**Collaborative robot arm for rental**

**Who and why**
- A rental firm lends six-axis robot arms to small workshops for loading machines and packing.
- Units change site every few weeks, are set up by people who are not robot engineers, and get knocked.

**What it must do**
- Carry 10 kg, gripper included, at a reach of 1350 mm from shoulder to tool axis.
- Turn at 150°/s or more at every joint.
- Turn at least 300° each way at every joint; the elbow needs 140°.
- Return to a point within 0.05 mm.
- Hold its load in any pose when power fails.
- Work beside people without a fence, within the contact limits of ISO/TS 15066.

**Size, mass and surroundings**
- No more than 45 kg, so that two people can lift it.
- Indoor workshops with dust and splashes: IP54.
- Nothing outside that snags on clothing or fixtures.

**What it must fit**
- Our pedestals: tops 260 mm across, four M10 threads on a 190 mm circle, two 8 mm dowels on a 180 mm circle.
- Our control box: 48 V DC, 500 W on average, 40 A peak, with CAN and earth in one cable with a seven-pin M23 plug.
- Grippers to ISO 9409-1-50-4-M6, with an eight-pole M8 plug: 24 V, 15 W, four digital and two analogue lines.

**Service**
- Our own workshop swaps any joint within an hour, with hand tools.

**Volume and cost**
- 1,500 arms a year.
- A middle-priced product: cost matters, but a unit that comes back broken costs more than a better part.

---

**What the shoulder has to hold**

The worst pose is the arm stretched level. I split the reach into 647 mm of upper arm, 600.5 mm of forearm and 102.5 mm of wrist, which makes 1350 mm. The tool face stands 94 mm off the last wrist's centre, so with the wrist turned badly the load hangs at 647 + 600.5 + √(102.5² + 94²) = 1387 mm. That is 98 N × 1.387 m = 136 N m. The arm's own mass beyond the shoulder adds about 130 N m by estimate, so the shoulder must hold about 266 N m. The same sum gives about 112 N m at the elbow and 16 N m at the first wrist joint.

Distal mass therefore costs most. Six equal joints would be simplest to stock, but three elbow-size joints at the wrist, each about 4 kg heavier, add 12 × 9.81 × 1.28 = 151 N m and overload the shoulder. I take three sizes: two large joints, one medium and three small.

**Joints beside each other, not in line**

A fork elbow keeps the links in one plane, but they meet when it folds. Driving the wrist by belts from the elbow saves mass at the tip, but then no joint can be swapped alone. I make each joint a T-shaped module with its own drive. Its output turns on one axis, and its side port carries the previous or next link. The forearm runs 133.5 mm beside the upper arm, so the tubes pass with 133.5 − 62.5 − 37.5 = 33.5 mm between them. The forearm's bend comes closer: it starts 87.5 mm from the upper arm's axis, which leaves 87.5 − 62.5 = 25 mm, just enough to keep a finger from being crushed. An elbow barrel 10 mm shorter would leave 15 mm. With the tool turned clear of the upper arm, the elbow folds 158° at any angle of the first wrist joint before the wrist can meet the shoulder, and 167° if the controller watches that joint too.

The first wrist joint has a longer barrel. With the short one, the last joint's cap would pass the forearm tube at 102.5 − 58 − 37.5 = 7 mm, which traps a finger. The long one leaves 32 mm.

**Gear, motor and bearing**

One arc minute of backlash at the shoulder moves the tool 0.39 mm, so an ordinary planetary gear cannot give 0.05 mm. I buy strain wave sets, 100 to 1, in sizes 32, 25 and 17, with frameless motors behind them. At 70% efficiency the shoulder motor's 4 N m becomes 280 N m, just inside the gear's 281. The elbow is limited by its gear to 140 N m, and the wrist by its motor to 29. The windings make 36 V between lines at full speed, under the 48 V supply.

A crossed roller bearing at each output takes the tilting moment, so shaft and gear don't. The motor case stands on a ledge in the housing and sheds its heat there. One absolute encoder ring on the motor shaft commutates from switch-on; another turns with the output on a thin tube through the hollow shaft.

**Holding without power**

A friction brake that holds the arm must be large or strongly sprung, and its coil must work against that spring. I let a sprung pin fall between the four teeth of a star on the motor shaft. An 18 Ω coil holds it back on 6 V, which is 2 W. A rigid stop at speed would break the gear, so the star is gripped between friction facings and slips. At the shoulder, 2 × 470 N × 0.35 × 14.75 mm = 4.9 N m, or about 485 at the joint: above the 433 N m of repeated peaks and the 266 to be held. At a friction of only 0.25 it still holds about 345. The price is free travel: up to a quarter turn of the motor, 0.9° at the joint, lets the tool sink about 22 mm from the shoulder alone, so the pin can stay only in the wrist.

**Couplings a workshop can open**

An outward bolted flange is easy to reach but stands out and snags. I put the screws inside the outline. Ten hexagon screws stay in the port; the flange has keyholes that pass their heads, turns 10° and is tightened with a spanner through a narrow gap. A small headless screw, sunk in the port's wall, locates it; a screw head there would stand 2.4 mm out. At the shoulder, ten M6 at about 9 kN each hold 10 × 9000 × 0.15 × 0.0625 = 844 N m by friction, more than the brake's slip. A split acetal ring and a rubber band with sealing lips close the gap.

**Tubes by stiffness**

Stress is low: a hard stop's 485 N m on the upper tube's thinnest section, bored to a 2.25 mm wall, gives about 19 MPa, and the elbow's 245 N m on the forearm tube's about 27. Deflection decides. With 3 mm walls, the 125 mm upper tube lets the payload sink 0.30 mm and the 75 mm forearm tube 0.25 mm. A 75 mm upper tube would give about 1.5 mm. Both are extruded 6061, bonded over machined spigots, with two pins at each end to lock the joint.

**Wires**

A hose outside would snag. Slip rings for 40 A don't fit the 13 mm bore of the shoulder's wire tube. Two power and two CAN wires run from board to board through the hollow shafts. A rubber grip in each output and a tie on each drive board hold their insulation, so the twist stays in the tube and a slack loop, off the terminals. Behind the elbow a 12 A fuse allows thinner wire.

**Making 1,500 a year**

Shoulder and elbow housings, base and forearm bend are gravity die cast in A356, since their thick screw spokes and thread rings need feeding. The bend's hollow turns a quarter circle, so it takes a sand core. The small housings, with 3.2 mm walls, and all caps are pressure die cast in A380. Barrels have 1° of draft inside, port pockets 2°, and machining is kept to seats, ledges, sockets, end faces and holes. Each rim slants 14°: high enough to clear the side port, low at the back so a hand reaches the board.

Flanges, motor cases and shafts are turned. Brake stars and discs are laser cut from spring steel. Gears, bearings, motors, encoders, solenoids and connectors are bought.

**Assembly and service**

Motor with brake, and gear with output bearing, are built on the bench and enter the housing from opposite ends. Output flange, wire tube, encoder bridge and board follow. The modules are then coupled from the base outward, wired at the boards and capped. To swap a joint, caps come off, the wires are freed and drawn back, and at each of its two couplings the band and ring are moved aside, the locating screw is taken out and ten screws are loosened.

**Check against the brief**

- Payload: met for holding at the elbow, 112 of 140 N m, and at the wrist, 16 of 29. To be checked at the shoulder once the weight of the elbow's new brake is known: 266 of 280 N m leaves 5% in hand, a load centred 50 mm off the face takes it to about 270, and each kilogram added at the elbow costs 9.81 × 0.647 = 6.3 N m. Repeated lifting draws on peak torque; its heating is to be tested.
- Reach: met, 1350 mm.
- Speed: set at 178°/s for the slowest joints; to be tested under load.
- Travel: met at five joints: the elbow folds 158° and the others turn 360°, as long as the tool points clear of both arm tubes. Pointed at the forearm, the tool face would pass 127.8 − 94 = 33.8 mm from the forearm's axis, inside the tube's radius of 37.5. Missed at the shoulder's lifting joint on a pedestal: with the upper arm straight down, the forearm's axis would pass 197 − 133.5 = 63.5 mm from the base's axis, so the controller must stop short of 180° from upright. Beside a pillar as wide as the pedestal's top, the forearm's 80 mm collar needs √((130 + 40)² − 63.5²) = 158 mm sideways, which stops the 647 mm upper arm about 14° short. Even there the upper tube is under 25 mm from the pedestal's top (197 − 62.5 − 130 = 4.5 mm when straight down) and traps a finger, so an earlier stop is to be worked out. Clearing the pedestal would take a far longer shoulder: is less than 165° each way enough for you? There are no hard stops, so the wires rely on the controller too; their life in torsion is to be tested.
- Repeatability: to be tested. One step of the 18 bit output ring is 0.03 mm at full reach.
- Holding without power: missed, as the load is held only after a drop of up to about 36 mm, if all three lifting joints use their free travel, plus any slip as the stars meet their pins; the brakes slip at about 485, 245 and 55 N m in the three sizes, against 266, 112 and 16 to be held. To be proved with worn facings. The drop can crush a hand under the load, so both shoulder joints, which share one module, and the elbow need friction brakes without free travel; their size, weight and coil power are to be worked out. The wrist's pins would still let the tool sink up to 0.0157 × (102.5 + 94) = 3 mm: can you accept that?
- Contact limits: to be tested. Force is judged from motor current, without torque sensors. At 178°/s the stretched arm's tool moves at 3.1 × 1.387 = 4.3 m/s, far too fast to strike a person, so a lower speed beside people must be worked out and set in the controller. Between upper arm and forearm a finger has the 25 mm that it needs, with nothing to spare at the bend.
- Mass: not shown yet. The estimate of 38.6 kg leaves 6.4 of the 45 kg for the three new brakes, which are still to be weighed.
- IP54: to be tested at bands and gaskets.
- Snagging: to be tested. All wires run inside and the nine locating screws are sunk, but besides the two connectors the caps have a bead of about 1 to 2 mm.
- Moves and knocks: not shown. What a blow or a fall puts on bearings, bonded joints and caps is to be worked out, then tested; setting up is to be tried by laymen.
- Pedestal: met. The foot is 220 mm across, the inlet reaches 115 mm from the axis, and the holes match.
- Supply: 48 V and the M23 socket fit; the 500 W average and the 40 A peak are to be tested on a real cycle.
- Tool: the face meets the standard, with two extra threads; the eight-pole M8 socket has the four digital and two analogue lines; the board is specified for 24 V and 0.8 A, 19 W, to be tested hot.
- One-hour swap: to be tested. The bus wires have no plugs at the couplings, which saves contacts but slows this job.
- Volume: the processes suit 9,000 housings and as many caps a year, but capacity for machining and assembly is to be worked out. Cost: not costed; to be done before release.

The model below doesn't have the new brakes yet. They hold up its release, since without them a hand can be injured.

design.py (build123d, millimetres) builds the pieces and their assembly, and ends with product, the parts list, where each made piece names the folder of its shop programs. Part 1 of 3:

FILE: design.py
"""Six-axis collaborative arm, 10 kg payload, 1350 mm reach: six T-shaped joint modules in three sizes, two tubes, a base and a tool end."""
from functools import cache
from math import atan2, copysign, cos, degrees, hypot, pi, radians, sin, sqrt, tan

from build123d import *


# ---- Axes
SHOULDER_HEIGHT, SHOULDER_OFFSET = 163, 197
UPPER_ARM, ELBOW_OFFSET, FOREARM = 647, 133.5, 600.5
WRIST_1_OFFSET, WRIST_2_OFFSET, TOOL_OFFSET = 127.8, 102.5, 94
UPPER_ARM_RISE, FOREARM_RISE, WRIST_RISE, TOOL_DROOP = 45, 145.5, 0, 58
TRAVEL, RATIO = 360, 100  # every module turns so far each way, and has no stop
ELBOW_TRAVEL = 167

# ---- Threads: pitch, clearance hole, and the head of the ISO 4762 screw with its key and counterbore
PITCH = {2: 0.4, 2.5: 0.45, 3: 0.5, 4: 0.7, 5: 0.8, 6: 1, 8: 1.25}
CLEAR = {2: 2.4, 2.5: 2.9, 3: 3.4, 4: 4.5, 5: 5.5, 6: 6.6, 8: 9, 10: 11}
HEAD = {2: 3.8, 2.5: 4.5, 3: 5.5, 4: 7, 5: 8.5, 6: 10, 8: 13}
KEY = {2: 1.5, 2.5: 2, 3: 2.5, 4: 3, 5: 4, 6: 5, 8: 6}
COUNTERBORE = {3: 6, 4: 7.5, 5: 9.5, 6: 11, 8: 14}
HEXAGON = {3: (5.5, 2), 4: (7, 2.8), 5: (8, 3.5), 6: (10, 4)}  # ISO 4017: across flats, head height
SUNK_HEAD, BUTTON_HEAD = 2.24, (1.9, 0.55)  # ISO 10642 head; ISO 7380 head and its height, in thread diameters
WASHER = {3: (6, 0.5), 5: (10, 1), 6: (12, 1.6)}  # ISO 10673, captive on the coupling screws: 160 MPa on the keyholes' edges
SEAL_WASHER = {3: (6.4, 0.8), 4: (8, 1)}  # bonded seal, captive on the cap screws
DRILL_POINT = 0.3  # in drill diameters
LEAD_IN, PLAY, PRESS, BOND = 0.5, 0.06, 0.04, 0.15  # chamfer; and on diameter: pilots, press fits, bonded tube spigots
EDGE_BREAK = 0.3  # on cut edges that a hand meets
GEAR_PLAY, SEAT_PLAY, DOWEL_GRIP, DOWEL_PLAY = 0.01, 0.02, 0.02, 0.1  # on diameter: what centres gear and cam, bonded bearings and rings, a dowel's tight and loose hole

# ---- Common to all modules
CAST, DIE_CAST, BAR = "aluminium A356", "aluminium A380", "aluminium 6061-T6"
RIM_SLANT, CAP_DRAFT, CORE_DRAFT, POCKET_DRAFT = 14, 2, 1, 2
GASKET_T, GASKET_GAP = 3, 2  # the foam free and squeezed
CREASE_RUN = 2.5  # length of the 1 mm step from nose to barrel
COUPLING_ANGLES = [a for a in range(0, 360, 30) if a % 180]
KEYHOLE_TWIST = 10
RING_T, RING_SPLIT, BAND_PROUD, BAND_GRIP = 1.5, 1, 0.4, 0.4  # the band's stretch is drawn as its grip into the ring
SEAM_PLAY, LIP_IN, LIP_W, LIP_PRESS = 0.2, 0.8, 1, 0.15  # a lip on each edge of the band crosses the play and seals on the metal
LOCATING_M, LOCATING_L, LOCATING_TOP, NOTCH_DEPTH = 2.5, 5, 2.3, 3.5  # the headless locating screw ends so far outside the flange, under the port's skin
LEADS_ANGLE, SET_ANGLE, BRAKE_ANGLE = 120, 245, 270  # on the rear plate; the encoder bridge stands at 0
STAR_TEETH, STAR_SWING, HUB_SCREWS, FLANGE_SCREWS = 4, 31, 3, 8  # the star swings so far each way round the fallen pin
RING_LIFT, READ_GAP, RUN_GAP, BOARD_GAP, BRIDGE_LIP, BRIDGE_LEDGE = 0.8, 0.4, 0.5, 0.6, 0.6, 1  # encoders
RELIEF_W, RELIEF_DEPTH = 0.7, 0.15  # the undercut that lets the motor's encoder ring lie flat on the shaft's shoulder
FACING_T, PIN_GAP, PIN_PLAY, NUT_PITCH, CUT_PLAY = 0.5, 0.7, 0.03, 1, 0.25  # brake; play of laser-cut bores
YOKE_T, PLUNGER_PLAY, POLE_ANGLE, POLE_TIP_D = 1.5, 0.2, 45, 1.2  # the solenoid's plunger and its seat are cones, which pull from the far end of the stroke
TABS, TAB_T, TAB_L = 5, 0.5, 2.5  # the brake nut's tab washer: one of its tabs faces a flat at every 12 degrees of the nut
SKIRT_PLAY, LEDGE_STOCK, LEDGE_CUT = 0.6, 1, 3  # the motor case round the bearing's collar; what is faced off the ledge for it, and off the fillet
SPRING_WAVES = 4  # in each turn of the nested wave spring behind the rear bearing
CAM_HUB, TUBE_SEAL_W, TUBE_LEAD = 4, 3, 0.3  # the wave generator's hub, its seal, and the wire tube's chamfer
SET_M, SET_L, SET_Z, RING_HUB, TUBE_FLAT, TUBE_FLAT_L = 2, 2, 1, 2.6, 0.2, 4.5  # the output ring's set screw and hub, above the standoffs, and the screw's flat on the tube
SIGNAL_WIRE, TOOL_WIRE, SENSOR_WIRE, ENCODER_WIRE = 1, 1.2, 1.2, 1.6
WIRE_BEND, RISER_GAP, WIRE_IN, WIRE_FAN = 3.2, 3, 1.5, (4.5, 11.5)  # bend radius in wire diameters; depth in a socket, in its pitches; where wires spread behind their tie
TIE_STRAP, TIE_HEAD, TIE_SLOT, TIE_Z = (2.5, 1), (4.7, 5, 3.6), (3.2, 1.4), 1.5  # the cable tie, its slots in the board, and the height of the wires under it
GRIP_L, GRIP_RIM, GRIP_PRESS, GRIP_SLIT = 6, 1.5, 0.3, 0.2  # the rubber plug that holds the wires in the output's hub; its slit in wire diameters


class SmallKit:
    """Shaft end, brake, encoders, wire tube and board of the wrist modules; heights are above the rear plate"""
    name = "Small"
    shaft_d, shaft_bore, shaft_end, cam_bore, seal_d, seal_w = 15, 10, 10.7, 13, 21, 3
    tube_d, tube_wall, tube_seal_d, steady, steady_d, steady_w = 9, 0.7, 13, "679", 14, 3
    hub_d, hub_t, sleeve_d, sleeve_l, hub_pcd, hub_m, hub_screw_l, hub_sunk = 26, 2, 12, 7, 19, 2.5, 6, 4.5
    encoder_d, encoder_w, reader_l, reader_w, reader_angle, bridge_w = 23, 2.2, 5, 10, 180, 18
    foot_r, foot_t, small_m, small_l = 27, 2.5, 2, 6  # of read head and bridge
    star_d, star_root, star_t, star_bore, disc_d, disc_t, disc_flat, nut_flats, nut_t, tab_w = 30, 25.4, 1.5, 14, 24, 0.8, 6.2, 17, 2, 3
    solenoid, solenoid_pitch, stroke, pin_d, stem_d, stem_l = (15, 8, 10), 8, 2.5, 4, 2.5, 3
    pin_spring = (0.5, 1)  # N with the pin fallen and drawn back; 0.3 throws it in between two teeth at full speed
    hot_pull = (0.8, 2)  # N of the hot coil: pulling the fallen pin, and holding it back
    guide_l, bracket_w, bracket_pitch, bracket_m, bracket_l = 5, 16, 10, 2.5, 16
    board_d, board_flat, board_back, board_hole = 68, 31.5, 25.5, 14
    standoff_angles, standoff_r, standoff_l, stud_l = (35, 157, 214, 325), 23, 17, 4
    leads_r, leads_slot, phase_wire, phase_pitch, power_wire = 21, (9, 5), 1.4, 1.7, 1.7
    # The onward wires: their tie (x, y, the way they run, the span of its slots), and the corners of their slack loop from there to the axis (x, y, height over the board)
    tie, loop = (14, 19, 270, 5.2), ((14, 25.5, TIE_Z), (-2, 29, 6), (0, 0, 8))
    # The mouths of the board's sockets: x, y, height over the board, pitch, and the way they face
    power_in, power_on, power_fused = (28, -3.9, 3.5, 3.5, 0), (10.8, -6, 3.5, 3.5, 90), (16.5, 4.5, 3, 2.54, 90)
    can_in, can_on = (28, 3.9, 2.2, 1.25, 0), (-8, 8.5, 2.2, 1.25, 0)
    motor_plug, brake_plug, encoder_plug = (-14.5, 19.5, 2.5, 3, 180), (-9, -28.5, 3, 2, 270), (-22, 0, 1.5, 1, 180)
    sensor_plug, sensor_riser = (-9.5, 29.3, 1.5, 1, 180), -22


class LargeKit:
    """The same for the shoulder and elbow modules"""
    name = "Large"
    shaft_d, shaft_bore, shaft_end, cam_bore, seal_d, seal_w = 25, 17, 14.6, 22, 32, 4
    tube_d, tube_wall, tube_seal_d, steady, steady_d, steady_w = 15, 1, 21, "6702", 21, 4
    hub_d, hub_t, sleeve_d, sleeve_l, hub_pcd, hub_m, hub_screw_l, hub_sunk = 36, 3, 19, 9, 28, 3, 8, 6.5
    encoder_d, encoder_w, reader_l, reader_w, reader_angle, bridge_w = 32, 3, 8, 14, 190, 28
    foot_r, foot_t, small_m, small_l = 40, 3.5, 3, 8
    star_d, star_root, star_t, star_bore, disc_d, disc_t, disc_flat, nut_flats, nut_t, tab_w = 45, 39, 2, 22, 36, 1, 10, 26, 2.5, 4
    solenoid, solenoid_pitch, stroke, pin_d, stem_d, stem_l = (20, 11, 12), 10, 3, 5, 3, 4
    pin_spring = (1, 2)  # 0.7 is needed at the elbow's full speed
    hot_pull = (1.5, 3.5)
    guide_l, bracket_w, bracket_pitch, bracket_m, bracket_l = 9, 22, 14, 4, 20
    board_d, board_flat, board_back, board_hole = 100, 47, 45.5, 20
    standoff_angles, standoff_r, standoff_l, stud_l = (53, 172, 209, 298), 40, 23, 6
    leads_r, leads_slot, phase_wire, phase_pitch, power_wire = 38.7, (15, 5), 2.6, 3.4, 3.4
    tie, loop = (-27.5, -28.5, 0, 8.6), ((-42, -28.5, TIE_Z), (-42, 10, 16.5), (0, 0, 16.5))
    power_in, power_on, power_fused = (32, -16, 4, 7.2, 0), (-12, -28.5, 7.5, 7.5, 180), (-18.5, -18, 3.5, 3.5, 270)
    can_in, can_on = (43, 8, 2.2, 1.25, 0), (-20.2, -36, 2.2, 1.25, 90)
    motor_plug, brake_plug, encoder_plug = (-30, 21, 4, 6, 180), (-13, -46, 3, 2, 270), (-39, -5, 1.5, 1, 180)
    sensor_plug, sensor_riser = (-18, 41, 1.5, 1, 180), -31.5


class Wrist:
    """J5. A module's origin is where its axis (z, toward the cap) meets that of its side port (x)."""
    name, shell, kit, alloy = "Wrist", "Wrist", SmallKit, DIE_CAST
    harness, onward_wire, lift = "Wrist", SmallKit.power_wire, 0  # the wires through its shaft; how far its board is raised
    barrel_d, neck_d, wall, blend_r = 82, 80, 3.2, 2.5
    port_x, top_z, rim_z, band_w = 46.5, 58, 33, 8
    out = WRIST_2_OFFSET - port_x  # down to the face of the next port
    crease, swoop = 1, 14
    cap_wall, cap_edge, bead, bead_h, ribbed = 2.2, 2.5, 1.3, 3.5, False
    post_angles, post_r, post_m, post_l, recess_d = (60, 180, 300), 33, 3, 25, 8
    flange_d, flange_t, sunk, proud, locating_z = 75, 5, 4.5, 2, 2.2
    coupling_pcd, coupling_m, coupling_l, keyhole_d = 65, 3, 10, 7
    rib, hub_ring_r, mid_ring_r, pocket_r = 3, 15, 27, 1.4
    ledge_bore, ledge_t, mount_pcd, mount_m, mount_l, mount_n = 61, 6, 66, 3, 16, 8
    foot_d, foot_h, ledge_dowel_l, roller_d, collar_bore = 71.5, 10, 12, 3.5, 48
    bearing_t, inner_d, inner_h, pilot_d, flange_pcd, flange_m, flange_l = 7, 50, 10, 26, 36, 4, 12
    gear, spline_d, spline_w, cup_l, spline_pcd, spline_m, spline_l, spline_n = 17, 60, 6.5, 21.4, 54, 3, 12, 16
    boss_d, boss_t, boss_pilot, boss_pcd, boss_m, boss_l, boss_n, dowel_d = 27, 4, 12, 19, 5, 10, 6, 3
    spring, spring_n, spring_set = (23.7, 14.3, 0.4, 0.9), 1, 0.35  # 80 N: the star slips at 0.55 N m, 55 at the joint
    case_d, web_recess, web_t, case_l, cord = 65, 2.5, 9.5, 35, 1
    stator_d, stack, winding, gap_d, rotor_bore, stator_rim = 50, 14, 4, 35, 26, 1.6
    ball, ball_d, ball_w, ball_grip, wave_gap = "6802", 24, 5, 0.01, 1
    wave_turns, wave_t, wave_free, wave_load = 3, 0.25, 1.9, 115
    plate_d, plate_t, plate_pcd, plate_m, plate_l, plate_n = 73, 4.5, 57.5, 3, 10, 4


class Wrist1(Wrist):
    """J4: the wrist drive in a longer barrel."""
    shell = "Long wrist"
    out = WRIST_1_OFFSET - Wrist.port_x
    post_l = Wrist.post_l + out - Wrist.out  # ordered to length
    lift = 25  # the board stands above the rim, where a finger reaches its plugs


class Wrist3(Wrist):
    """J6: the same as J5, round the tool's thinner wires."""
    harness, onward_wire = "Tool", TOOL_WIRE


class Elbow:
    """J3."""
    name, shell, kit, alloy = "Elbow", "Elbow", LargeKit, CAST
    harness, onward_wire, lift = "Elbow", SmallKit.power_wire, 0
    barrel_d, neck_d, wall, blend_r = 127, 125, 4, 3.5
    port_x, top_z, rim_z, band_w = 81, 80, 52, 7.5
    out = 87.5  # leaves a finger 25 between the upper arm and the forearm's bend
    crease, swoop = 0.8, 22
    cap_wall, cap_edge, bead, bead_h, ribbed = 3, 3.5, 1.3, 4.5, True
    post_angles, post_r, post_m, post_l, recess_d = (45, 135, 225, 315), 54.5, 4, 50, 10
    flange_d, flange_t, sunk, proud, locating_z = 119, 8.5, 7.5, 1.5, 2
    coupling_pcd, coupling_m, coupling_l, keyhole_d = 105, 5, 18, 11
    rib, hub_ring_r, mid_ring_r, pocket_r = 4, 24, 44, 2.5
    ledge_bore, ledge_t, mount_pcd, mount_m, mount_l, mount_n = 88, 10, 99, 5, 25, 8
    foot_d, foot_h, ledge_dowel_l, roller_d, collar_bore = 109, 15, 18, 5.5, 67
    bearing_t, inner_d, inner_h, pilot_d, flange_pcd, flange_m, flange_l = 11, 74, 14.5, 38, 52, 6, 16
    gear, spline_d, spline_w, cup_l, spline_pcd, spline_m, spline_l, spline_n = 25, 85, 10, 21.8, 75, 4, 16, 16
    boss_d, boss_t, boss_pilot, boss_pcd, boss_m, boss_l, boss_n, dowel_d = 40, 5, 20, 30, 6, 12, 8, 4
    spring, spring_n, spring_set = (34.6, 22.4, 0.5, 1.2), 2, 0.5  # 235 N: the star slips at 2.45 N m, 245 at the joint
    case_d, web_recess, web_t, case_l, cord = 98, 3, 13, 51.5, 1.5
    stator_d, stack, winding, gap_d, rotor_bore, stator_rim = 85, 23, 5.5, 63, 51, 2.2
    ball, ball_d, ball_w, ball_grip, wave_gap = "6805", 37, 7, 0.015, 1.5
    wave_turns, wave_t, wave_free, wave_load = 4, 0.3, 3, 200
    plate_d, plate_t, plate_pcd, plate_m, plate_l, plate_n = 117, 6, 91.5, 3, 12, 4


class Shoulder:
    """J1 and J2."""
    name, shell, kit, alloy = "Shoulder", "Shoulder", LargeKit, CAST
    harness, onward_wire, lift = "Shoulder", LargeKit.power_wire, 0
    barrel_d, neck_d, wall, blend_r = 150, 148, 4.5, 4.5
    port_x, top_z, rim_z, band_w = 94, 92, 61, 10
    out = SHOULDER_OFFSET - port_x
    crease, swoop = 5, 28
    cap_wall, cap_edge, bead, bead_h, ribbed = 3, 4.5, 2.3, 5.5, False
    post_angles, post_r, post_m, post_l, recess_d = (30, 90, 150, 210, 270, 330), 65, 4, 55, 14
    flange_d, flange_t, sunk, proud, locating_z = 142, 11, 9.5, 2, 2.5
    coupling_pcd, coupling_m, coupling_l, keyhole_d = 125, 6, 22, 13
    rib, hub_ring_r, mid_ring_r, pocket_r = 5, 28, 52, 3
    ledge_bore, ledge_t, mount_pcd, mount_m, mount_l, mount_n = 112, 12, 122, 6, 30, 12
    foot_d, foot_h, ledge_dowel_l, roller_d, collar_bore = 134, 17, 20, 7, 90
    bearing_t, inner_d, inner_h, pilot_d, flange_pcd, flange_m, flange_l = 14, 96, 18.5, 52, 68, 8, 20
    gear, spline_d, spline_w, cup_l, spline_pcd, spline_m, spline_l, spline_n = 32, 110, 14, 23.8, 100, 5, 20, 16
    boss_d, boss_t, boss_pilot, boss_pcd, boss_m, boss_l, boss_n, dowel_d = 52, 7, 26, 40, 8, 16, 8, 5
    spring, spring_n, spring_set = (34.6, 22.4, 0.5, 1.2), 4, 0.5  # 470 N: the star slips at 4.9 N m, 490 at the joint
    case_d, web_recess, web_t, case_l, cord = 118, 4, 18, 59.5, 1.5
    stator_d, stack, winding, gap_d, rotor_bore, stator_rim = 100, 25, 6, 75, 62, 2.4
    ball, ball_d, ball_w, ball_grip, wave_gap = "6005", 47, 12, 0.02, 1.5
    wave_turns, wave_t, wave_free, wave_load = 3, 0.4, 3.6, 320
    plate_d, plate_t, plate_pcd, plate_m, plate_l, plate_n = 138.5, 10, 109, 4, 16, 4


CAP_RIB_PITCH, CAP_RIB_DEPTH, CAP_GROOVE_W, CAP_GROOVES, CAP_FIELD = 5.5, 0.8, 2.5, 21, (28, 66)  # the ribs spare a smooth field in the middle
CAP_FACET_X, CAP_FACET_SLOPE = 24, 20  # a wrist cap's top slopes down toward the side port
AIR_GAP, PLATE_SPIGOT, PILOT_H, BOARD_T = 0.5, 1.5, 2, 1.6
PEG_D, PEG_BACK = 3, 4.6  # the peg of the small board's Micro-Fit motor socket, behind its mouth
WIRE_NOTCH, GROMMET_WALL, TUBE_PROUD, BUSH_WALL, BUSH_LIP, BUSH_PRESS = 36, 0.8, 1.2, 0.5, 0.6, 0.1
HEAT_SPOT, HEAT_BLOCK, HEAT_RIM, PAD_T, PAD_GAP = (8, 26), (20, 30), 1.5, 4, 3.6  # over the large boards' transistors; the gap pad free and fitted

# ---- Base
FOOT_D, FOOT_T, FOOT_RING_D, LOBE_W, EAR_REACH, EAR_W = 220, 15, 166, 46, 99, 26
FOOT_PCD, FOOT_M, DOWEL_PCD, DOWEL_D = 190, 10, 180, 8
BASE_H = SHOULDER_HEIGHT - Shoulder.out
BASE_BORE, BASE_FLOOR, BASE_LOCATING = 108, 10, 120  # the locating screw stands at this angle, beside the connector box
BOX_Y, BOX_H, BOX_EDGE = 110, 48, 5  # the connector box at the back
BOX_W, INLET_Y, INLET_Z, INLET_RECESS, INLET_BORE, INLET_PITCH, INLET_THREAD = 46, 95, 26, 37, 20, 20, 6  # an M23 flange socket is sunk in it

# ---- Tubes and bend
UPPER_TUBE_D, FORE_TUBE_D = 125, 75
TUBE_WALL, SEAT_WALL, SEAT_L, SPIGOT_L, SPIGOT_WALL = 3, 2.25, 31, 30, 5  # the tubes' ends are bored to seats
LINK_PIN_D, LINK_PIN_L, LINK_PIN_SUNK, LINK_PINS = 6, 12, 0.1, (9, 21)  # two dowels at the back lock each bonded joint
LINK_PIN_HOLE = 6.3  # in the tubes: the pins are tight in the spigots only, and glue fills this play
SHOULDER_COLLAR, ELBOW_COLLAR, WRIST_COLLAR, BEND_COLLAR = (5, 12), (2, 0), (5, 5), (8, 4)  # straight length, flare
BEND_DROP, BEND_REACH, BEND_WALL, BEND_RING_BORE, BEND_RING_T = ELBOW_OFFSET - Elbow.out, 70, 6, 92, 22

# ---- Tool end; its face is ISO 9409-1-50-4-M6, with two more threads between the four
TOOL_L = TOOL_OFFSET - Wrist.out
TOOL_RING_L, TOOL_BORE, TOOL_ROOM, TOOL_EDGE = 11, 54, 13, 3
TOOL_LIP_RELIEF = 0.25  # the ring's lip only centres the flange, which bears on the face that its screws pass
ISO_SPIGOT_D, ISO_SPIGOT_L, ISO_RECESS_D, ISO_RECESS_L, ISO_PCD, ISO_M = 63, 11, 31.5, 8, 50, 6
ISO_DEPTH, ISO_DOWEL_DEPTH = 11.2, 7  # the tap's depth leaves 9 of full thread
ISO_ANGLES = (45, 90, 135, 225, 270, 315)
TOOL_SCREW_ANGLES = (45, 105, 165, 225, 285, 345)
TOOL_PORT_Z, TOOL_PORT_FLAT, TOOL_PORT_TIP = 7.5, 38.5, 50
DUST_CAP_D, DUST_CAP_L, DUST_CAP_FLUTES = 10, 8.5, 18  # the knurled cap on the tool socket
TOOL_BOARD_D, TOOL_BOARD_PCD, TOOL_BOARD_ANGLES, TOOL_BOARD_M, TOOL_SPACER = 52, 42, (0, 115, 245), 3, 3
TOOL_BOARD_Z = TOOL_SPACER - TOOL_RING_L - TOOL_ROOM
TOOL_PLUG_Y, TOOL_PLUG_PITCH, TOOL_MOUTH_X = 3.6, (1.25, 2), -16  # pitch of the CAN and the power plug
TOOL_LOOP, TOOL_LOOP_Z = 18, -7.5  # the slack that lets the tool end be plugged in before it is coupled


# ---- Heights in a drive, above the face of its output flange
def z_nose(m): return m.sunk + m.band_w
def z_bearing(m): return z_nose(m) - m.proud
def z_ledge(m): return z_bearing(m) + m.bearing_t + m.ledge_t
def z_inner(m): return z_bearing(m) - 0.5
def z_cup(m): return z_inner(m) + m.inner_h
def z_spline(m): return z_cup(m) + m.cup_l
def z_web(m): return z_spline(m) + m.spline_w
def z_seal(m): return z_web(m) + m.web_recess
def z_front(m): return z_seal(m) + m.kit.seal_w + 0.5
def z_stack(m): return z_web(m) + m.web_t + 1 + m.winding
def z_rear(m): return z_deck(m) - 2 - m.wave_gap - m.ball_w
def z_plate(m): return z_web(m) + m.case_l
def z_deck(m): return z_plate(m) + m.plate_t
def z_ring(m): return z_deck(m) + RING_LIFT
def z_disc(m): return z_ring(m) + m.kit.encoder_w
def z_star(m): return z_deck(m) + pin_height(m.kit) - m.kit.star_t / 2
def z_spring(m): return z_star(m) + m.kit.star_t + FACING_T + m.kit.disc_t
def z_tabs(m): return z_spring(m) + m.spring[3] - m.spring_set + (m.spring_n - 1) * m.spring[2]
def z_nut(m): return z_tabs(m) + TAB_T
def z_end(m): return z_deck(m) + m.kit.shaft_end
def z_steady(m): return z_deck(m) + steady_height(m.kit)
def z_board(m): return z_deck(m) + board_height(m)
def z_hub(m): return m.kit.hub_sunk - m.kit.hub_t
def z_origin(m): return m.sunk + m.out


def pin_height(k): return RING_LIFT + k.encoder_w + k.disc_t + FACING_T + k.star_t / 2
def steady_height(k): return k.shaft_end + RUN_GAP + BRIDGE_LIP
def board_height(m): return m.kit.standoff_l + m.lift
def tube_length(m): return z_deck(m) + m.kit.standoff_l + RING_HUB + TUBE_PROUD - m.kit.hub_sunk
def end_length(m, collar): return z_nose(m) + sum(collar)
def notch_length(m): return m.locating_z + 2
def port_floor(m): return m.port_x - m.sunk
def coupling_depth(m): return m.coupling_l - WASHER[m.coupling_m][1] - m.flange_t + 1.6 * PITCH[m.coupling_m]
def mount_depth(m): return m.mount_l + head_room(m.mount_m) - m.bearing_t - m.ledge_t + 1.6 * PITCH[m.mount_m]
def dowel_depth(m): return (m.ledge_dowel_l - m.ledge_t) / 2 + 1
def plate_depth(m): return m.plate_l - m.plate_t + 2 * PITCH[m.plate_m]


UPPER_TUBE_START = port_floor(Shoulder) + end_length(Shoulder, SHOULDER_COLLAR)
UPPER_TUBE_L = UPPER_ARM - UPPER_TUBE_START - port_floor(Elbow) - end_length(Elbow, ELBOW_COLLAR)
FORE_TUBE_START = BEND_REACH + sum(BEND_COLLAR)
FORE_TUBE_L = FOREARM - FORE_TUBE_START - port_floor(Wrist) - end_length(Wrist, WRIST_COLLAR)
UP, DOWN = (Align.CENTER, Align.CENTER, Align.MIN), (Align.CENTER, Align.CENTER, Align.MAX)


# ---- Features that many pieces share
def polar(r, angle):
    return r * cos(radians(angle)), r * sin(radians(angle))


def circle_of(pcd, count, start=0):
    return [polar(pcd / 2, start + 360 * i / count) for i in range(count)]


def turned_by(points, angle):
    return [tuple(Vector(*p).rotate(Axis.Z, angle))[:2] for p in points]


def broken(corners):
    """An outline of (r, z) from corners (r, z) and chamfered corners (r, z, chamfer)."""
    points = []
    for before, (r, z, *size), after in zip([corners[-1], *corners], corners, [*corners[1:], corners[0]]):
        here = Vector(r, z)
        points += [tuple(here + (Vector(*p[:2]) - here).normalized() * size[0])[:2] for p in (before, after)] if size else [(r, z)]
    return points


def half_section(corners):
    """The sketch that a round piece is revolved from."""
    with BuildSketch(Plane.XZ) as sketch:
        with BuildLine():
            Polyline(*broken(corners), close=True)
        make_face()
    return sketch.sketch


@cache
def tapped_hole(d, depth, point=DRILL_POINT):
    """A blind thread from z = 0 downward, with the tap drill's run-on and point."""
    core, bottom = (d - PITCH[d]) / 2, -depth - 1.6 * PITCH[d]
    with BuildPart() as hole:
        revolve(half_section([(0, 0), (d / 2, 0), (d / 2, -depth), (core, -depth), (core, bottom), (0, bottom - 2 * core * point)]), Axis.Z)
    return hole.part


def broken_mouth(d):
    """The chamfer of a hole that runs from z = 0 downward."""
    with BuildPart() as mouth:
        revolve(half_section([(0, 0), (d / 2 + EDGE_BREAK, 0), (0, -d / 2 - EDGE_BREAK)]), Axis.Z)
    return mouth.part


@cache
def coupling_socket(m):
    """What is machined out of a port to take a keyhole flange: pilot bore, ten threads, and the locating screw's thread at +x. z = 0 is the floor."""
    r = m.flange_d / 2
    with BuildPart() as socket:
        revolve(half_section([(0, 0), (r, 0), (r, m.sunk - 0.3), (r + 0.3, m.sunk), (0, m.sunk)]), Axis.Z)
        with Locations([polar(m.coupling_pcd / 2, a) for a in COUPLING_ANGLES]):
            add(tapped_hole(m.coupling_m, coupling_depth(m)))
        with Locations(Plane((r - 1, 0, m.locating_z), z_dir=(1, 0, 0))):
            Cylinder(LOCATING_M / 2, 5, align=UP)
    return socket.part


def port_plane(m):
    return Plane((port_floor(m), 0, 0), x_dir=(0, 0, 1), z_dir=(1, 0, 0))


def rim_plane(m):
    return Plane((0, 0, m.rim_z), x_dir=Vector(1, 0, 0).rotate(Axis.Y, -RIM_SLANT), z_dir=Vector(0, 0, 1).rotate(Axis.Y, -RIM_SLANT))


# ---- Housings
@cache
def housing_skin(m, stock=0):
    """The solid T: barrel, slimmer nose below a curved crease, side port and slanted rim. stock: on the two faces that are machined."""
    r, neck, nose = m.barrel_d / 2, m.neck_d / 2, m.band_w - m.out
    crease = nose + m.crease
    with BuildPart() as skin:
        for z in (crease - 0.5, crease + m.swoop + 2 * CREASE_RUN):
            with BuildSketch(Plane.XY.offset(z)):
                Ellipse(neck + (z - crease) / CREASE_RUN, neck + (z - crease - m.swoop) / CREASE_RUN, rotation=180)
        loft()
        extrude(skin.faces().sort_by(Axis.Z)[-1], amount=m.out + m.top_z)
        Cylinder(r, 4 * m.out, rotation=(0, 0, 180), mode=Mode.INTERSECT)
        with Locations((0, 0, nose - stock)):
            Cylinder(neck, m.out, rotation=(0, 0, 180), align=UP)
        with BuildSketch(Plane((0, 0, 0), x_dir=(0, 0, -1), z_dir=(1, 0, 0))):
            Circle(neck)
        extrude(amount=m.port_x + stock)
        split(bisect_by=rim_plane(m), keep=Keep.BOTTOM)
    return skin.part


def crotch(body, m):
    """The edges where the side port meets the barrel."""
    on_both = lambda p: abs(hypot(p.X, p.Y) - m.barrel_d / 2) + abs(hypot(p.Y, p.Z) - m.neck_d / 2) < 0.01
    return [edge for edge in body.edges().filter_by(GeomType.BSPLINE) if on_both(edge @ 0.4)]


def sector(r0, r1, rib, corner, span=30):
    """The pocket between two rings and two spokes, span degrees apart."""
    apex = rib / 2 / sin(radians(span / 2))
    with BuildSketch() as pocket:
        Circle(r1)
        Circle(r0, mode=Mode.SUBTRACT)
        with Locations((apex, 0)):
            Polygon((0, 0), polar(2 * r1, -span / 2), polar(2 * r1, span / 2), align=None, mode=Mode.INTERSECT)
        fillet([v for v in pocket.vertices() if abs(v.Y) > 0.1], corner)
    return pocket.sketch


@cache
def port_pockets(m):
    """The pockets of the wheel-like side port, down to the barrel's wall, and the wire opening through it."""
    depth = port_floor(m) - 0.2 * m.barrel_d
    width, reach = 0.8 * m.hub_ring_r, m.mid_ring_r - m.rib / 2
    with BuildPart() as pair:
        extrude(sector(m.hub_ring_r + m.rib / 2, reach, m.rib, m.pocket_r), amount=0.7 * depth, taper=POCKET_DRAFT)
        extrude(sector(reach + m.rib, m.flange_d / 2 - 1.5, 2.2 * m.coupling_m, m.pocket_r), amount=depth, taper=POCKET_DRAFT)
    inner, outer = pair.solids().sort_by(Axis.X)
    with BuildPart() as pockets:
        with PolarLocations(0, 10, 45, 300):
            add(inner)
        with PolarLocations(0, 12, 15):
            add(outer)
        if m.alloy == CAST:  # a double pocket cores out the metal beside the wire opening
            extrude(sector(m.hub_ring_r + m.rib / 2, reach - LEAD_IN, m.rib, m.pocket_r, span=60), amount=0.7 * depth, taper=POCKET_DRAFT)
        with BuildSketch():
            Circle(m.hub_ring_r - m.rib / 2)
        extrude(amount=depth, taper=POCKET_DRAFT)
        with Locations((0, 0, port_floor(m))):
            Cylinder(m.barrel_d / 2 - 0.3, 2 * m.barrel_d, rotation=(0, -90, 0), mode=Mode.SUBTRACT)
        with BuildSketch():
            with Locations(((reach - width / 2) / 2, 0)):
                SlotOverall(reach + width / 2, width)
        extrude(amount=0.6 * depth, taper=POCKET_DRAFT)
    return port_plane(m) * Rot(180, 0, 0) * pockets.part


@cache
def housing_room(m, stock=0):
    """The drafted inside of the barrel, down to the ledge that carries motor and output bearing, and the bearing's seat below it."""
    nose, seat = m.band_w - m.out, z_bearing(m) + m.bearing_t - z_origin(m)
    ledge, bore = seat + m.ledge_t + LEDGE_STOCK, m.flange_d / 2 - stock
    inside = lambda z: m.barrel_d / 2 - m.wall + (z - m.rim_z) * tan(radians(CORE_DRAFT))
    lean = 0.4 * bool(stock)
    with BuildPart() as room:
        revolve(half_section([(0, nose - 5), (bore, nose - 5), (bore - lean, seat - stock), (m.ledge_bore / 2 - stock, seat - stock), (m.ledge_bore / 2 - stock - lean, ledge),
                              (inside(ledge), ledge), (inside(m.top_z), m.top_z), (0, m.top_z)]), Axis.Z)
        fillet(room.edges().filter_by(GeomType.CIRCLE).filter_by(lambda e: abs(e.radius - inside(ledge)) < 1e-4), 1.5)
    return room.part


def mount_holes(m):
    return circle_of(m.mount_pcd, m.mount_n, 180 / m.mount_n)


def ledge_dowel(m):
    return polar(m.mount_pcd / 2, 180)


def housing(m):
    nose, seat = m.band_w - m.out, z_bearing(m) + m.bearing_t - z_origin(m)
    with BuildPart() as part:
        add(housing_skin(m))
        add(housing_room(m), mode=Mode.SUBTRACT)
        with Locations((0, 0, nose)):
            Cone(m.flange_d / 2 + 0.3, m.flange_d / 2 - 1, 1.3, align=UP, mode=Mode.SUBTRACT)
        with Locations([(x, y, seat) for x, y in mount_holes(m)]):
            Cylinder(CLEAR[m.mount_m] / 2, m.ledge_t, align=UP, mode=Mode.SUBTRACT)
        with Locations((*ledge_dowel(m), seat)):
            Cylinder((m.dowel_d - DOWEL_GRIP) / 2, m.ledge_t, align=UP, mode=Mode.SUBTRACT)
        with Locations((0, 0, seat + m.ledge_t)):  # the motor case stands on this face, and sheds its heat through it
            Cylinder((m.foot_d + RUN_GAP) / 2, LEDGE_CUT, align=UP, mode=Mode.SUBTRACT)
        add(port_pockets(m), mode=Mode.SUBTRACT)
        fillet(crotch(part, m), m.blend_r)
        with Locations(port_plane(m)):
            add(coupling_socket(m), mode=Mode.SUBTRACT)
    return part.part


def make_shoulder_housing(): return housing(Shoulder)
def make_elbow_housing(): return housing(Elbow)
def make_long_wrist_housing(): return housing(Wrist1)
def make_wrist_housing(): return housing(Wrist)


# ---- Caps and their gaskets
def post_top(m): return z_deck(m) + m.post_l - z_origin(m)
def cap_bottom(m): return m.rim_z - m.barrel_d / 2 * tan(radians(RIM_SLANT)) - 3
def cap_radius(m, z): return m.barrel_d / 2 - (z - cap_bottom(m)) * tan(radians(CAP_DRAFT))


def screw_scallops(m, z, width):
    """A round-ended notch at each cap screw, open toward the edge."""
    with BuildSketch(Plane.XY.offset(z)) as scallops:
        with PolarLocations(m.post_r + 10, len(m.post_angles), m.post_angles[0]):
            SlotCenterToCenter(20, width)
    return scallops.sketch


def cap_crown(m, wall, edge):
    """The drafted body of a cap with its rounded top edge, so far inside the skin."""
    low, high = cap_bottom(m) - bool(wall), m.top_z - wall
    with BuildPart() as crown:
        with Locations((0, 0, low)):
            Cone(cap_radius(m, low) - wall, cap_radius(m, high) - wall, high - low, align=UP)
        if m.kit is SmallKit:
            split(bisect_by=Plane((CAP_FACET_X, 0, m.top_z), z_dir=Vector(0, 0, 1).rotate(Axis.Y, CAP_FACET_SLOPE)).offset(-wall), keep=Keep.BOTTOM)
        fillet([e for e in crown.edges().filter_by(GeomType.LINE, reverse=True) if e.center().Z > low + 1], edge)
    return crown.part


@cache
def cap_skin(m):
    """The outside of a cap, before it is cut off at the rim."""
    seam = rim_plane(m).offset(GASKET_GAP)
    with BuildPart() as bead:
        for z, r in ((-2, m.barrel_d / 2 + m.bead + 0.2), (m.bead_h - m.bead, m.barrel_d / 2 + m.bead - 0.1), (m.bead_h + 1.5, m.barrel_d / 2 - 2.5)):
            with BuildSketch(Plane(seam.origin + Vector(0, 0, z) - Vector(seam.origin.X, 0, 0), seam.x_dir, seam.z_dir)):
                Ellipse(r / cos(radians(RIM_SLANT)), r)
        loft(ruled=True)
    with BuildPart() as skin:
        add(cap_crown(m, 0, m.cap_edge))
        add(bead.part)
        extrude(screw_scallops(m, m.top_z, m.recess_d), amount=post_top(m) + m.cap_wall - m.top_z, taper=5, mode=Mode.SUBTRACT)
        if m.ribbed:
            with BuildSketch(Plane.XY.offset(m.top_z)):
                with GridLocations(CAP_RIB_PITCH, 0, CAP_GROOVES, 1):
                    Rectangle(CAP_GROOVE_W, m.barrel_d)
                Rectangle(*CAP_FIELD, mode=Mode.SUBTRACT)
            extrude(amount=-CAP_RIB_DEPTH, taper=30, mode=Mode.SUBTRACT)
        with Locations([(*polar(m.post_r, a), post_top(m) - 0.5) for a in m.post_angles]):
            Cone(CLEAR[m.post_m] / 2 - 0.05, CLEAR[m.post_m] / 2 + 0.25, m.cap_wall + 1, align=UP, mode=Mode.SUBTRACT)
    return skin.part


@cache
def cap_room(m):
    high = m.top_z - m.cap_wall
    with BuildPart() as room:
        add(cap_crown(m, m.cap_wall, 1.5))
        extrude(screw_scallops(m, high, m.recess_d + 2 * m.cap_wall - 0.5), amount=post_top(m) - high, taper=5, mode=Mode.SUBTRACT)
        if m.kit is LargeKit:  # a low rim places the heat block
            for grow, taper, mode in ((4 * HEAT_RIM, 10, Mode.SUBTRACT), (RUN_GAP, -10, Mode.ADD)):
                with BuildSketch(Plane.XY.offset(high)):
                    with Locations(HEAT_SPOT):
                        Rectangle(HEAT_BLOCK[0] + grow, HEAT_BLOCK[1] + grow)
                extrude(amount=-HEAT_RIM, taper=taper, mode=mode)
    return room.part


def cap(m):
    with BuildPart() as part:
        add(cap_skin(m))
        add(cap_room(m), mode=Mode.SUBTRACT)
        split(bisect_by=rim_plane(m).offset(GASKET_GAP), keep=Keep.TOP)
    return part.part


def gasket_radii(m):
    return m.barrel_d / 2 - 0.1, m.barrel_d / 2 - m.wall + 0.2


def gasket(m):
    with BuildPart() as part:
        with BuildSketch():
            for r, mode in zip(gasket_radii(m), (Mode.ADD, Mode.SUBTRACT)):
                Ellipse(r / cos(radians(RIM_SLANT)), r, mode=mode)
        extrude(amount=GASKET_T)
    return part.part


def block_length(m):
    return z_origin(m) + m.top_z - m.cap_wall - z_board(m) - BOARD_T - PAD_GAP


def heat_block(length):
    """With its gap pad it leads the power stage's 13 W into the cap, at 1.3 K/W"""
    with BuildPart() as part:
        Box(*HEAT_BLOCK, length, align=UP)
    return part.part


def make_shoulder_heat_block(): return heat_block(block_length(Shoulder))
def make_elbow_heat_block(): return heat_block(block_length(Elbow))
def make_shoulder_cap(): return cap(Shoulder)
def make_elbow_cap(): return cap(Elbow)
def make_wrist_cap(): return cap(Wrist)
def make_shoulder_gasket(): return gasket(Shoulder)
def make_elbow_gasket(): return gasket(Elbow)
def make_wrist_gasket(): return gasket(Wrist)


# ---- Couplings: a keyhole flange, and over its spanner gap a split sliding ring under a rubber band
def keyholes(m):
    """The screws stand at the narrow ends; the locating screw enters the notch at +x."""
    r = m.coupling_pcd / 2
    with BuildSketch() as one:
        with BuildLine():
            way = CenterArc((0, 0), r, 0, KEYHOLE_TWIST)
        SlotArc(way, CLEAR[m.coupling_m])
        with Locations(polar(r, KEYHOLE_TWIST)):
            Circle(m.keyhole_d / 2)
    with BuildPart() as holes:
        with BuildSketch():
            with Locations([Rot(0, 0, a) for a in COUPLING_ANGLES]):
                add(one.sketch)
        extrude(amount=m.flange_t)
        with BuildSketch():
            with Locations((m.flange_d / 2, 0)):
                SlotOverall(2 * NOTCH_DEPTH, LOCATING_M + 0.1)
        extrude(amount=notch_length(m))
    return holes.part


def sliding_ring(m):
    r, w = m.flange_d / 2 + 0.05, m.band_w - 2 * SEAM_PLAY
    with BuildPart() as part:
        revolve(half_section([(r + 0.06, 0), (r + RING_T - 0.11, 0), (r + RING_T - 0.05, w / 2), (r + RING_T - 0.11, w), (r + 0.06, w), (r, w / 2)]), Axis.Z)
        with BuildSketch(Plane.YZ):
            Polygon((-RING_SPLIT, 0), (RING_SPLIT, 0), (0.75 * RING_SPLIT, w / 2), (RING_SPLIT, w), (-RING_SPLIT, w), (-0.75 * RING_SPLIT, w / 2), align=None)
        extrude(amount=-m.flange_d, mode=Mode.SUBTRACT)
    return part.part


def band(m):
    inside, outside, w = m.flange_d / 2 + RING_T - BAND_GRIP, m.neck_d / 2 + BAND_PROUD, m.band_w - 2 * SEAM_PLAY
    r = m.neck_d / 2 - LIP_IN
    edge = [(inside, 0), (r - LIP_W / 2, 0), (r, -SEAM_PLAY - LIP_PRESS), (r + LIP_W / 2, 0), (outside, 0, 0.3)]
    with BuildPart() as part:
        revolve(half_section([*edge, *((r, w - z, *size) for r, z, *size in reversed(edge))]), Axis.Z)
    return part.part


def make_shoulder_sliding_ring(): return sliding_ring(Shoulder)
def make_elbow_sliding_ring(): return sliding_ring(Elbow)
def make_wrist_sliding_ring(): return sliding_ring(Wrist)
def make_shoulder_band(): return band(Shoulder)
def make_elbow_band(): return band(Elbow)
def make_wrist_band(): return band(Wrist)


# ---- Base
BASE_SOCKET = Plane((0, 0, BASE_H - Shoulder.sunk), x_dir=polar(1, BASE_LOCATING), z_dir=(0, 0, 1))
INLET = Plane((0, INLET_Y, INLET_Z), x_dir=(1, 0, 0), z_dir=(0, 1, 0))
INLET_HOLES = circle_of(INLET_PITCH * sqrt(2), 4, 45)


def connector_box(stock):
    with BuildPart() as box:
        with BuildSketch(Plane.XY.offset(-stock)):
            RectangleRounded(BOX_W, BOX_Y, 3, align=(Align.CENTER, Align.MIN))
        extrude(amount=BOX_H + stock, taper=1.5)
        with BuildSketch(Plane.YZ) as side:
            Rectangle(2 * BOX_Y, 2 * BOX_H)
            fillet(side.vertices(), BOX_EDGE)
        extrude(amount=BOX_W, both=True, mode=Mode.INTERSECT)
    return box.part


def base_casting(stock=0):
    r, lean = Shoulder.neck_d / 2, tan(radians(1.2))
    with BuildPart() as part:
        with BuildSketch(Plane.XY.offset(-stock)) as foot:
            Rectangle(2 * FOOT_D, LOBE_W, rotation=45)
            Rectangle(2 * FOOT_D, LOBE_W, rotation=-45)
            Circle(FOOT_D / 2, mode=Mode.INTERSECT)
            Rectangle(2 * EAR_REACH, EAR_W)
            Circle(FOOT_RING_D / 2)
            fillet(foot.vertices(), 7)
        extrude(amount=FOOT_T + stock, taper=1.5)
        revolve(half_section([(0, FOOT_T), (r + (BASE_H - FOOT_T) * lean, FOOT_T), (r - stock * lean, BASE_H + stock), (0, BASE_H + stock)]), Axis.Z)
        fillet(part.edges().filter_by(GeomType.CIRCLE).filter_by(lambda e: r + 0.5 < e.radius < r + 2), 5)
        add(connector_box(stock))
        with Locations((0, 0, BASE_FLOOR)):
            Cone(BASE_BORE / 2 - 1.5, BASE_BORE / 2 + 0.5, BASE_H, align=UP, mode=Mode.SUBTRACT)
        fillet(part.edges().filter_by(GeomType.CIRCLE).filter_by(lambda e: abs(e.radius - BASE_BORE / 2 + 1.5) < 1e-4), 5)
    return part.part


def make_base():
    with BuildPart() as part:
        add(base_casting())
        chamfer(part.faces().sort_by(Axis.Z)[0].edges(), LEAD_IN)
        with Locations(BASE_SOCKET):
            add(coupling_socket(Shoulder), mode=Mode.SUBTRACT)
        with Locations(circle_of(FOOT_PCD, 4, 45)):
            Hole(CLEAR[FOOT_M] / 2)
        with Locations(circle_of(DOWEL_PCD, 2)):
            Hole(DOWEL_D / 2)
        with Locations(INLET):
            Cylinder(INLET_RECESS / 2, BOX_Y - INLET_Y, align=UP, mode=Mode.SUBTRACT)
            Cylinder(INLET_BORE / 2, INLET_Y - BASE_BORE / 2 + 5, align=DOWN, mode=Mode.SUBTRACT)
            with Locations(INLET_HOLES):
                add(tapped_hole(3, INLET_THREAD), mode=Mode.SUBTRACT)
    return part.part


# ---- Tubes, their ends and the forearm bend
def seat_d(tube_d):
    return tube_d - 2 * SEAT_WALL


def spigot_d(tube_d):
    return seat_d(tube_d) - BOND


def tube_pins(length):
    return [*LINK_PINS, *(length - z for z in reversed(LINK_PINS))]


def pin_side(m):
    """Which way along a tube end's x the back of the arm lies."""
    return 1 if m is Wrist else -1


def pin_holes(d, outside_d, heights, side=-1):
    """Through one wall, on that side of x, with a lead-in."""
    with BuildPart() as holes:
        with Locations([Plane((side * (outside_d / 2 - LEAD_IN), 0, z), z_dir=(side, 0, 0)) for z in heights]):
            Cylinder(d / 2, outside_d / 2, align=DOWN)
            Cone(d / 2, d / 2 + 2 * LEAD_IN, 2 * LEAD_IN, align=UP)
    return holes.part


def flare_radius(step, length):
    """The hollow arc that leaves a collar and runs out level on the tube."""
    return (step ** 2 + length ** 2) / (2 * step)


def flare_break(step, length):
    """The chamfer on a collar whose flare leaves it nearly square."""
    return EDGE_BREAK if step > 0.75 * length else 0


def end_sizes(m, tube_d):
    """Radii of a tube end: floor of the spanner gap, bore under it, bore of the spigot."""
    neck = m.coupling_pcd / 2 - m.keyhole_d / 2 - 2
    return neck, neck - 7, spigot_d(tube_d) / 2 - SPIGOT_WALL


def flare(collar_d, tube_d, z, length):
    """The sketch that is turned off a collar from z on."""
    edge = flare_break((collar_d - tube_d) / 2, length)
    a, b = (collar_d / 2 - edge, z), (tube_d / 2, z + length)
    with BuildSketch(Plane.XZ) as sketch:
        with BuildLine():
            RadiusArc(a, b, flare_radius(a[0] - b[0], length))
            Polyline(b, (a[0] + 1, b[1]), (a[0] + 1, z - 1), a)
        make_face()
    return sketch.sketch


def tube_end_section(m, tube_d, collar):
    r, spigot, top = (m.flange_d - PLAY) / 2, spigot_d(tube_d) / 2, end_length(m, collar)
    neck, bore, wide = end_sizes(m, tube_d)
    return [(bore, 0, LEAD_IN), (r, 0, LEAD_IN), (r, m.flange_t, EDGE_BREAK), (neck, m.flange_t), (neck, z_bearing(m)), (r, z_bearing(m), EDGE_BREAK), (r, z_nose(m)),
            (m.neck_d / 2, z_nose(m), EDGE_BREAK), (m.neck_d / 2, top), (spigot, top), (spigot, top + SPIGOT_L, 1), (wide, top + SPIGOT_L, LEAD_IN),
            (wide, z_nose(m) + 3 + wide - bore), (bore, z_nose(m) + 3)]

def tube_end(m, tube_d, collar):
    with BuildPart() as part:
        revolve(half_section(tube_end_section(m, tube_d, collar)), Axis.Z)
        if collar[1]:
            revolve(flare(m.neck_d, tube_d, z_nose(m) + collar[0], collar[1]), Axis.Z, mode=Mode.SUBTRACT)
        add(keyholes(m), mode=Mode.SUBTRACT)
        with Locations((0, 0, end_length(m, collar))):
            add(pin_holes(LINK_PIN_D - DOWEL_GRIP, spigot_d(tube_d), LINK_PINS, pin_side(m)), mode=Mode.SUBTRACT)
    return part.part


def tube(d, wall, length):
    with BuildPart() as part:
        with BuildSketch():
            Circle(d / 2)
            Circle(d / 2 - wall, mode=Mode.SUBTRACT)
        extrude(amount=length)
    return part.part


def arm_tube(d, length):
    end = [(d / 2, 0), (seat_d(d) / 2, 0, LEAD_IN), (seat_d(d) / 2, SEAT_L), (d / 2 - TUBE_WALL, SEAT_L)]
    with BuildPart() as part:
        revolve(half_section([*end, *((r, length - z, *size) for r, z, *size in reversed(end))]), Axis.Z)
        add(pin_holes(LINK_PIN_HOLE, d, tube_pins(length)), mode=Mode.SUBTRACT)
    return part.part


def make_shoulder_tube_end(): return tube_end(Shoulder, UPPER_TUBE_D, SHOULDER_COLLAR)
def make_elbow_tube_end(): return tube_end(Elbow, UPPER_TUBE_D, ELBOW_COLLAR)
def make_wrist_tube_end(): return tube_end(Wrist, FORE_TUBE_D, WRIST_COLLAR)
def make_upper_arm_tube(): return arm_tube(UPPER_TUBE_D, UPPER_TUBE_L)
def make_forearm_tube(): return arm_tube(FORE_TUBE_D, FORE_TUBE_L)


def collar_section():
    bore, length = seat_d(FORE_TUBE_D) / 2, sum(BEND_COLLAR)
    return [(bore, 0, LEAD_IN), (Wrist.neck_d / 2, 0, 0.8), (Wrist.neck_d / 2, length), (bore, length, LEAD_IN)]


def make_forearm_collar():
    with BuildPart() as part:
        revolve(half_section(collar_section()), Axis.Z)
        revolve(flare(Wrist.neck_d, FORE_TUBE_D, *BEND_COLLAR), Axis.Z, mode=Mode.SUBTRACT)
    return part.part


BEND_SOCKET = Plane((0, 0, -Elbow.sunk), x_dir=(-1, 0, 0), z_dir=(0, 0, 1))
BEND_END = Plane((BEND_REACH, 0, -BEND_DROP), x_dir=(0, 0, 1), z_dir=(1, 0, 0))


def bend_body(wall):
    """Circles that fan through a quarter turn, from the elbow's output (z = 0) to the forearm's collar, and run on 3 past both."""
    big, small = Elbow.neck_d / 2, Wrist.neck_d / 2
    rims = [[Vector(BEND_REACH - (BEND_REACH + side * big) * cos(radians(a)), 0, -(BEND_DROP + side * small) * sin(radians(a))) for side in (-1, 1)] for a in range(0, 91, 18)]
    rims[0] = [p + Vector(0, 0, 3) for p in rims[0]]
    rims[-1] = [p + Vector(3, 0, 0) for p in rims[-1]]
    with BuildPart() as body:
        for inner, outer in rims:
            with BuildSketch(Plane((inner + outer) / 2, x_dir=inner - outer, z_dir=(inner - outer).cross(Vector(0, 1, 0)))):
                Circle((inner - outer).length / 2 - wall)
        loft()
    return body.part


def bend_skin(stock=0):
    with BuildPart() as skin:
        add(bend_body(0))
        split(bisect_by=Plane.XY.offset(stock), keep=Keep.BOTTOM)
        split(bisect_by=BEND_END.offset(stock), keep=Keep.BOTTOM)
        with Locations(BEND_END):
            Cylinder(spigot_d(FORE_TUBE_D) / 2 + stock, sum(BEND_COLLAR) + SPIGOT_L + stock, align=UP)
    return skin.part


def bend_room(prints=5):
    """The sand core: the hollow, less the ring that carries the threads; it runs out at both ends."""
    throat, bore = BEND_DROP - BEND_RING_T - 0.5, seat_d(FORE_TUBE_D) / 2 - BEND_WALL
    with BuildPart() as room:
        add(bend_body(BEND_WALL))
        split(bisect_by=Plane.XY.offset(-BEND_RING_T), keep=Keep.BOTTOM)
        split(bisect_by=BEND_END.offset(-BEND_WALL), keep=Keep.BOTTOM)
        with Locations((0, 0, prints)):
            Cylinder(BEND_RING_BORE / 2, BEND_RING_T + prints + 1, align=DOWN)
        for along, r in ((-2 * BEND_WALL, throat), (-BEND_WALL, throat), (0, bore), (sum(BEND_COLLAR) + SPIGOT_L + prints, bore)):
            with BuildSketch(BEND_END.offset(along)):
                Circle(r)
        loft(ruled=True)
    return room.part


def make_forearm_bend():
    with BuildPart() as part:
        add(bend_skin())
        chamfer(part.edges().sort_by(Axis.X)[-1], 1)
        add(bend_room(), mode=Mode.SUBTRACT)
        with Locations(BEND_SOCKET):
            add(coupling_socket(Elbow), mode=Mode.SUBTRACT)
        with Locations(BEND_END.offset(sum(BEND_COLLAR))):
            add(pin_holes(LINK_PIN_D - DOWEL_GRIP, spigot_d(FORE_TUBE_D), LINK_PINS), mode=Mode.SUBTRACT)
    return part.part


# ---- Tool end; z = 0 is the face toward the wrist, +x the side of the locating screw, -x that of the connector
TOOL_SCREWS = [polar(Wrist.coupling_pcd / 2, a) for a in TOOL_SCREW_ANGLES]
ISO_MOUTHS = [polar(ISO_PCD / 2, a) for a in (0, *ISO_ANGLES)]
TOOL_BOARD_HOLES = [polar(TOOL_BOARD_PCD / 2, a) for a in TOOL_BOARD_ANGLES]
TOOL_PORT = Plane((-TOOL_PORT_FLAT, 0, -TOOL_PORT_Z), x_dir=(0, 1, 0), z_dir=(-1, 0, 0))
TOOL_FLANGE_L = TOOL_L - TOOL_RING_L


def tool_ring_section():
    r, pilot, lip = Wrist.neck_d / 2, Wrist.flange_d / 2, TOOL_LIP_RELIEF - TOOL_RING_L - PILOT_H
    return [(TOOL_BORE / 2, -TOOL_RING_L, 0.3), (pilot, -TOOL_RING_L), (pilot, lip, 0.3), (r, lip, 0.4),
            (r, 0, 0.3), (pilot, 0, 0.3), (pilot, -Wrist.sunk), (TOOL_BORE / 2, -Wrist.sunk, 0.3)]


def make_tool_ring():
    with BuildPart() as part:
        revolve(half_section(tool_ring_section()), Axis.Z)
        with Locations([polar(Wrist.coupling_pcd / 2, a) for a in COUPLING_ANGLES]):
            Hole(Wrist.coupling_m / 2)
        with Locations([(x, y, -Wrist.sunk) for x, y in TOOL_SCREWS]):
            CounterSinkHole(CLEAR[3] / 2, 3 * SUNK_HEAD / 2 + 0.1, counter_sink_angle=90)
        with Locations(Plane((0, 0, Wrist.locating_z - Wrist.sunk), z_dir=(1, 0, 0))):
            Cylinder(LOCATING_M / 2, Wrist.neck_d, align=UP, mode=Mode.SUBTRACT)
    return part.part


def tool_flange_section():
    r, pilot, step = Wrist.neck_d / 2, (Wrist.flange_d - PLAY) / 2, ISO_SPIGOT_L - TOOL_FLANGE_L
    return [(0, ISO_RECESS_L - TOOL_FLANGE_L), (ISO_RECESS_D / 2, ISO_RECESS_L - TOOL_FLANGE_L), (ISO_RECESS_D / 2, -TOOL_FLANGE_L, LEAD_IN), (ISO_SPIGOT_D / 2, -TOOL_FLANGE_L, 1),
            (ISO_SPIGOT_D / 2, step), (r, step, TOOL_EDGE), (r, -PILOT_H, 0.4), (pilot, -PILOT_H), (pilot, 0, LEAD_IN), (TOOL_BORE / 2, 0, 0.3), (TOOL_BORE / 2, -TOOL_ROOM), (0, -TOOL_ROOM)]


def make_tool_flange():
    face = Plane((0, 0, -TOOL_FLANGE_L), x_dir=(-1, 0, 0), z_dir=(0, 0, -1))
    with BuildPart() as part:
        revolve(half_section(tool_flange_section()), Axis.Z)
        with Locations(face):
            with Locations([polar(ISO_PCD / 2, a) for a in ISO_ANGLES]):
                add(tapped_hole(ISO_M, ISO_DEPTH, point=0), mode=Mode.SUBTRACT)  # flat floors keep the board's room sealed
            with Locations((ISO_PCD / 2, 0)):
                Cylinder(ISO_M / 2, ISO_DOWEL_DEPTH, align=DOWN, mode=Mode.SUBTRACT)
            with Locations(ISO_MOUTHS):
                add(broken_mouth(ISO_M), mode=Mode.SUBTRACT)
        with Locations(TOOL_SCREWS):
            add(tapped_hole(3, 7), mode=Mode.SUBTRACT)
            add(broken_mouth(3), mode=Mode.SUBTRACT)
        with Locations([(x, y, -TOOL_ROOM) for x, y in TOOL_BOARD_HOLES]):
            add(tapped_hole(TOOL_BOARD_M, 4.5), mode=Mode.SUBTRACT)
        with Locations(TOOL_PORT):
            Cylinder(5, 5, align=UP, mode=Mode.SUBTRACT)
            Cylinder(4, TOOL_PORT_FLAT - TOOL_BORE / 2 + 2, align=DOWN, mode=Mode.SUBTRACT)
    return part.part


# ---- Made pieces of the drives
def flange_screws(m): return circle_of(m.flange_pcd, FLANGE_SCREWS, 180 / FLANGE_SCREWS)
def hub_screws(k): return circle_of(k.hub_pcd, HUB_SCREWS)
def spline_screws(m): return circle_of(m.spline_pcd, m.spline_n, 180 / m.spline_n)
def boss_screws(m): return circle_of(m.boss_pcd, m.boss_n)
def boss_dowels(m): return circle_of(m.boss_d - 2 - m.dowel_d, 2, 180 / m.boss_n)
def plate_screws(m): return circle_of(m.plate_pcd, m.plate_n, 45)
def posts(m): return [polar(m.post_r, a) for a in m.post_angles]
def standoffs(k): return [polar(k.standoff_r, a) for a in k.standoff_angles]
def tie_frame(k): return Pos(*k.tie[:2]) * Rot(0, 0, k.tie[2])
def guide_r(k): return k.star_d / 2 + RUN_GAP
def upright_r(k): return guide_r(k) + RUN_GAP
def solenoid_r(k): return guide_r(k) + k.guide_l
def plunger_r(k): return solenoid_r(k) + k.stroke
def solenoid_screws(k): return [(solenoid_r(k) + (k.solenoid[0] + side * k.solenoid_pitch) / 2, pin_height(k) + side * k.solenoid[2] / 4) for side in (-1, 1)]
def solenoid_thread(k): return k.small_l - (k.bracket_w - k.solenoid[1]) / 2 + 0.5
def bracket_screws(k): return [(guide_r(k) + k.guide_l / 2, side * k.bracket_pitch / 2) for side in (-1, 1)]
def foot_screws(k, width): return [(k.foot_r - 1.5 * k.small_m, side * width / 4) for side in (-1, 1)]
def head_room(d): return d + 0.5
def front_seat(m): return m.ball_d - m.ball_grip
def pitch_r(m): return m.gear * 2.54 / 2


def flange_section(m):
    k, r, pilot, top = m.kit, (m.flange_d - PLAY) / 2, (m.pilot_d - PLAY) / 2, z_inner(m)
    return [(k.hub_d / 2 + 0.2, 0, 0.3), (r, 0, LEAD_IN), (r, m.flange_t), (m.inner_d / 2, m.flange_t), (m.inner_d / 2, top, 0.3), (pilot, top), (pilot, top + PILOT_H, LEAD_IN),
            (k.sleeve_d / 2, top + PILOT_H), (k.sleeve_d / 2, k.hub_sunk, 0.3), (k.hub_d / 2 + 0.2, k.hub_sunk)]


def output_flange(m):
    k = m.kit
    with BuildPart() as part:
        revolve(half_section(flange_section(m)), Axis.Z)
        add(keyholes(m), mode=Mode.SUBTRACT)
        with Locations(flange_screws(m)):
            Hole(CLEAR[m.flange_m] / 2)
            Cylinder(COUNTERBORE[m.flange_m] / 2, head_room(m.flange_m), align=UP, mode=Mode.SUBTRACT)
        with Locations([Plane((x, y, k.hub_sunk), z_dir=(0, 0, -1)) for x, y in hub_screws(k)]):
            add(tapped_hole(k.hub_m, k.hub_screw_l - k.hub_t + 1), mode=Mode.SUBTRACT)
    return part.part


def case_section(m):
    """z = 0 is level with the circular spline's top. From the foot on the housing's ledge: skirt, the spline's pilot, seal, front bearing, stator.
    The front bearing is shrunk into the warmed case; with the plays of pilot, rear spigot and rear seat the cam stands within 0.01 of the spline's axis."""
    foot, front, stack = (z(m) - z_web(m) for z in (z_ledge, z_front, z_stack))
    room, stator, seat, skirt = m.stator_d / 2 - m.stator_rim + 0.6, (m.stator_d + PLAY) / 2, front_seat(m) / 2, (m.spline_d + SKIRT_PLAY) / 2
    return [(skirt, foot, 0.4), (m.foot_d / 2, foot, 0.4), (m.foot_d / 2, foot + m.foot_h, 0.3), (m.case_d / 2, foot + m.foot_h), (m.case_d / 2, m.case_l, 0.3),
            (stator, m.case_l, LEAD_IN), (stator, stack), (room, stack), (room, m.web_t), (seat, m.web_t, 0.3), (seat, front), (m.kit.seal_d / 2, front, 0.3),
            (m.kit.seal_d / 2, m.web_recess), (m.spline_d / 2, m.web_recess), (m.spline_d / 2, 1 - m.spline_w), (skirt, -m.spline_w)]


def motor_case(m):
    foot = z_ledge(m) - z_web(m)
    with BuildPart() as part:
        revolve(half_section(case_section(m)), Axis.Z)
        with Locations([Plane((x, y, foot), z_dir=(0, 0, -1)) for x, y in mount_holes(m)]):
            add(tapped_hole(m.mount_m, mount_depth(m)), mode=Mode.SUBTRACT)
        with Locations((*ledge_dowel(m), foot)):
            Cylinder((m.dowel_d + DOWEL_PLAY) / 2, dowel_depth(m), align=UP, mode=Mode.SUBTRACT)
        with Locations([(x, y, m.case_l) for x, y in plate_screws(m)]):
            add(tapped_hole(m.plate_m, plate_depth(m)), mode=Mode.SUBTRACT)
    return part.part
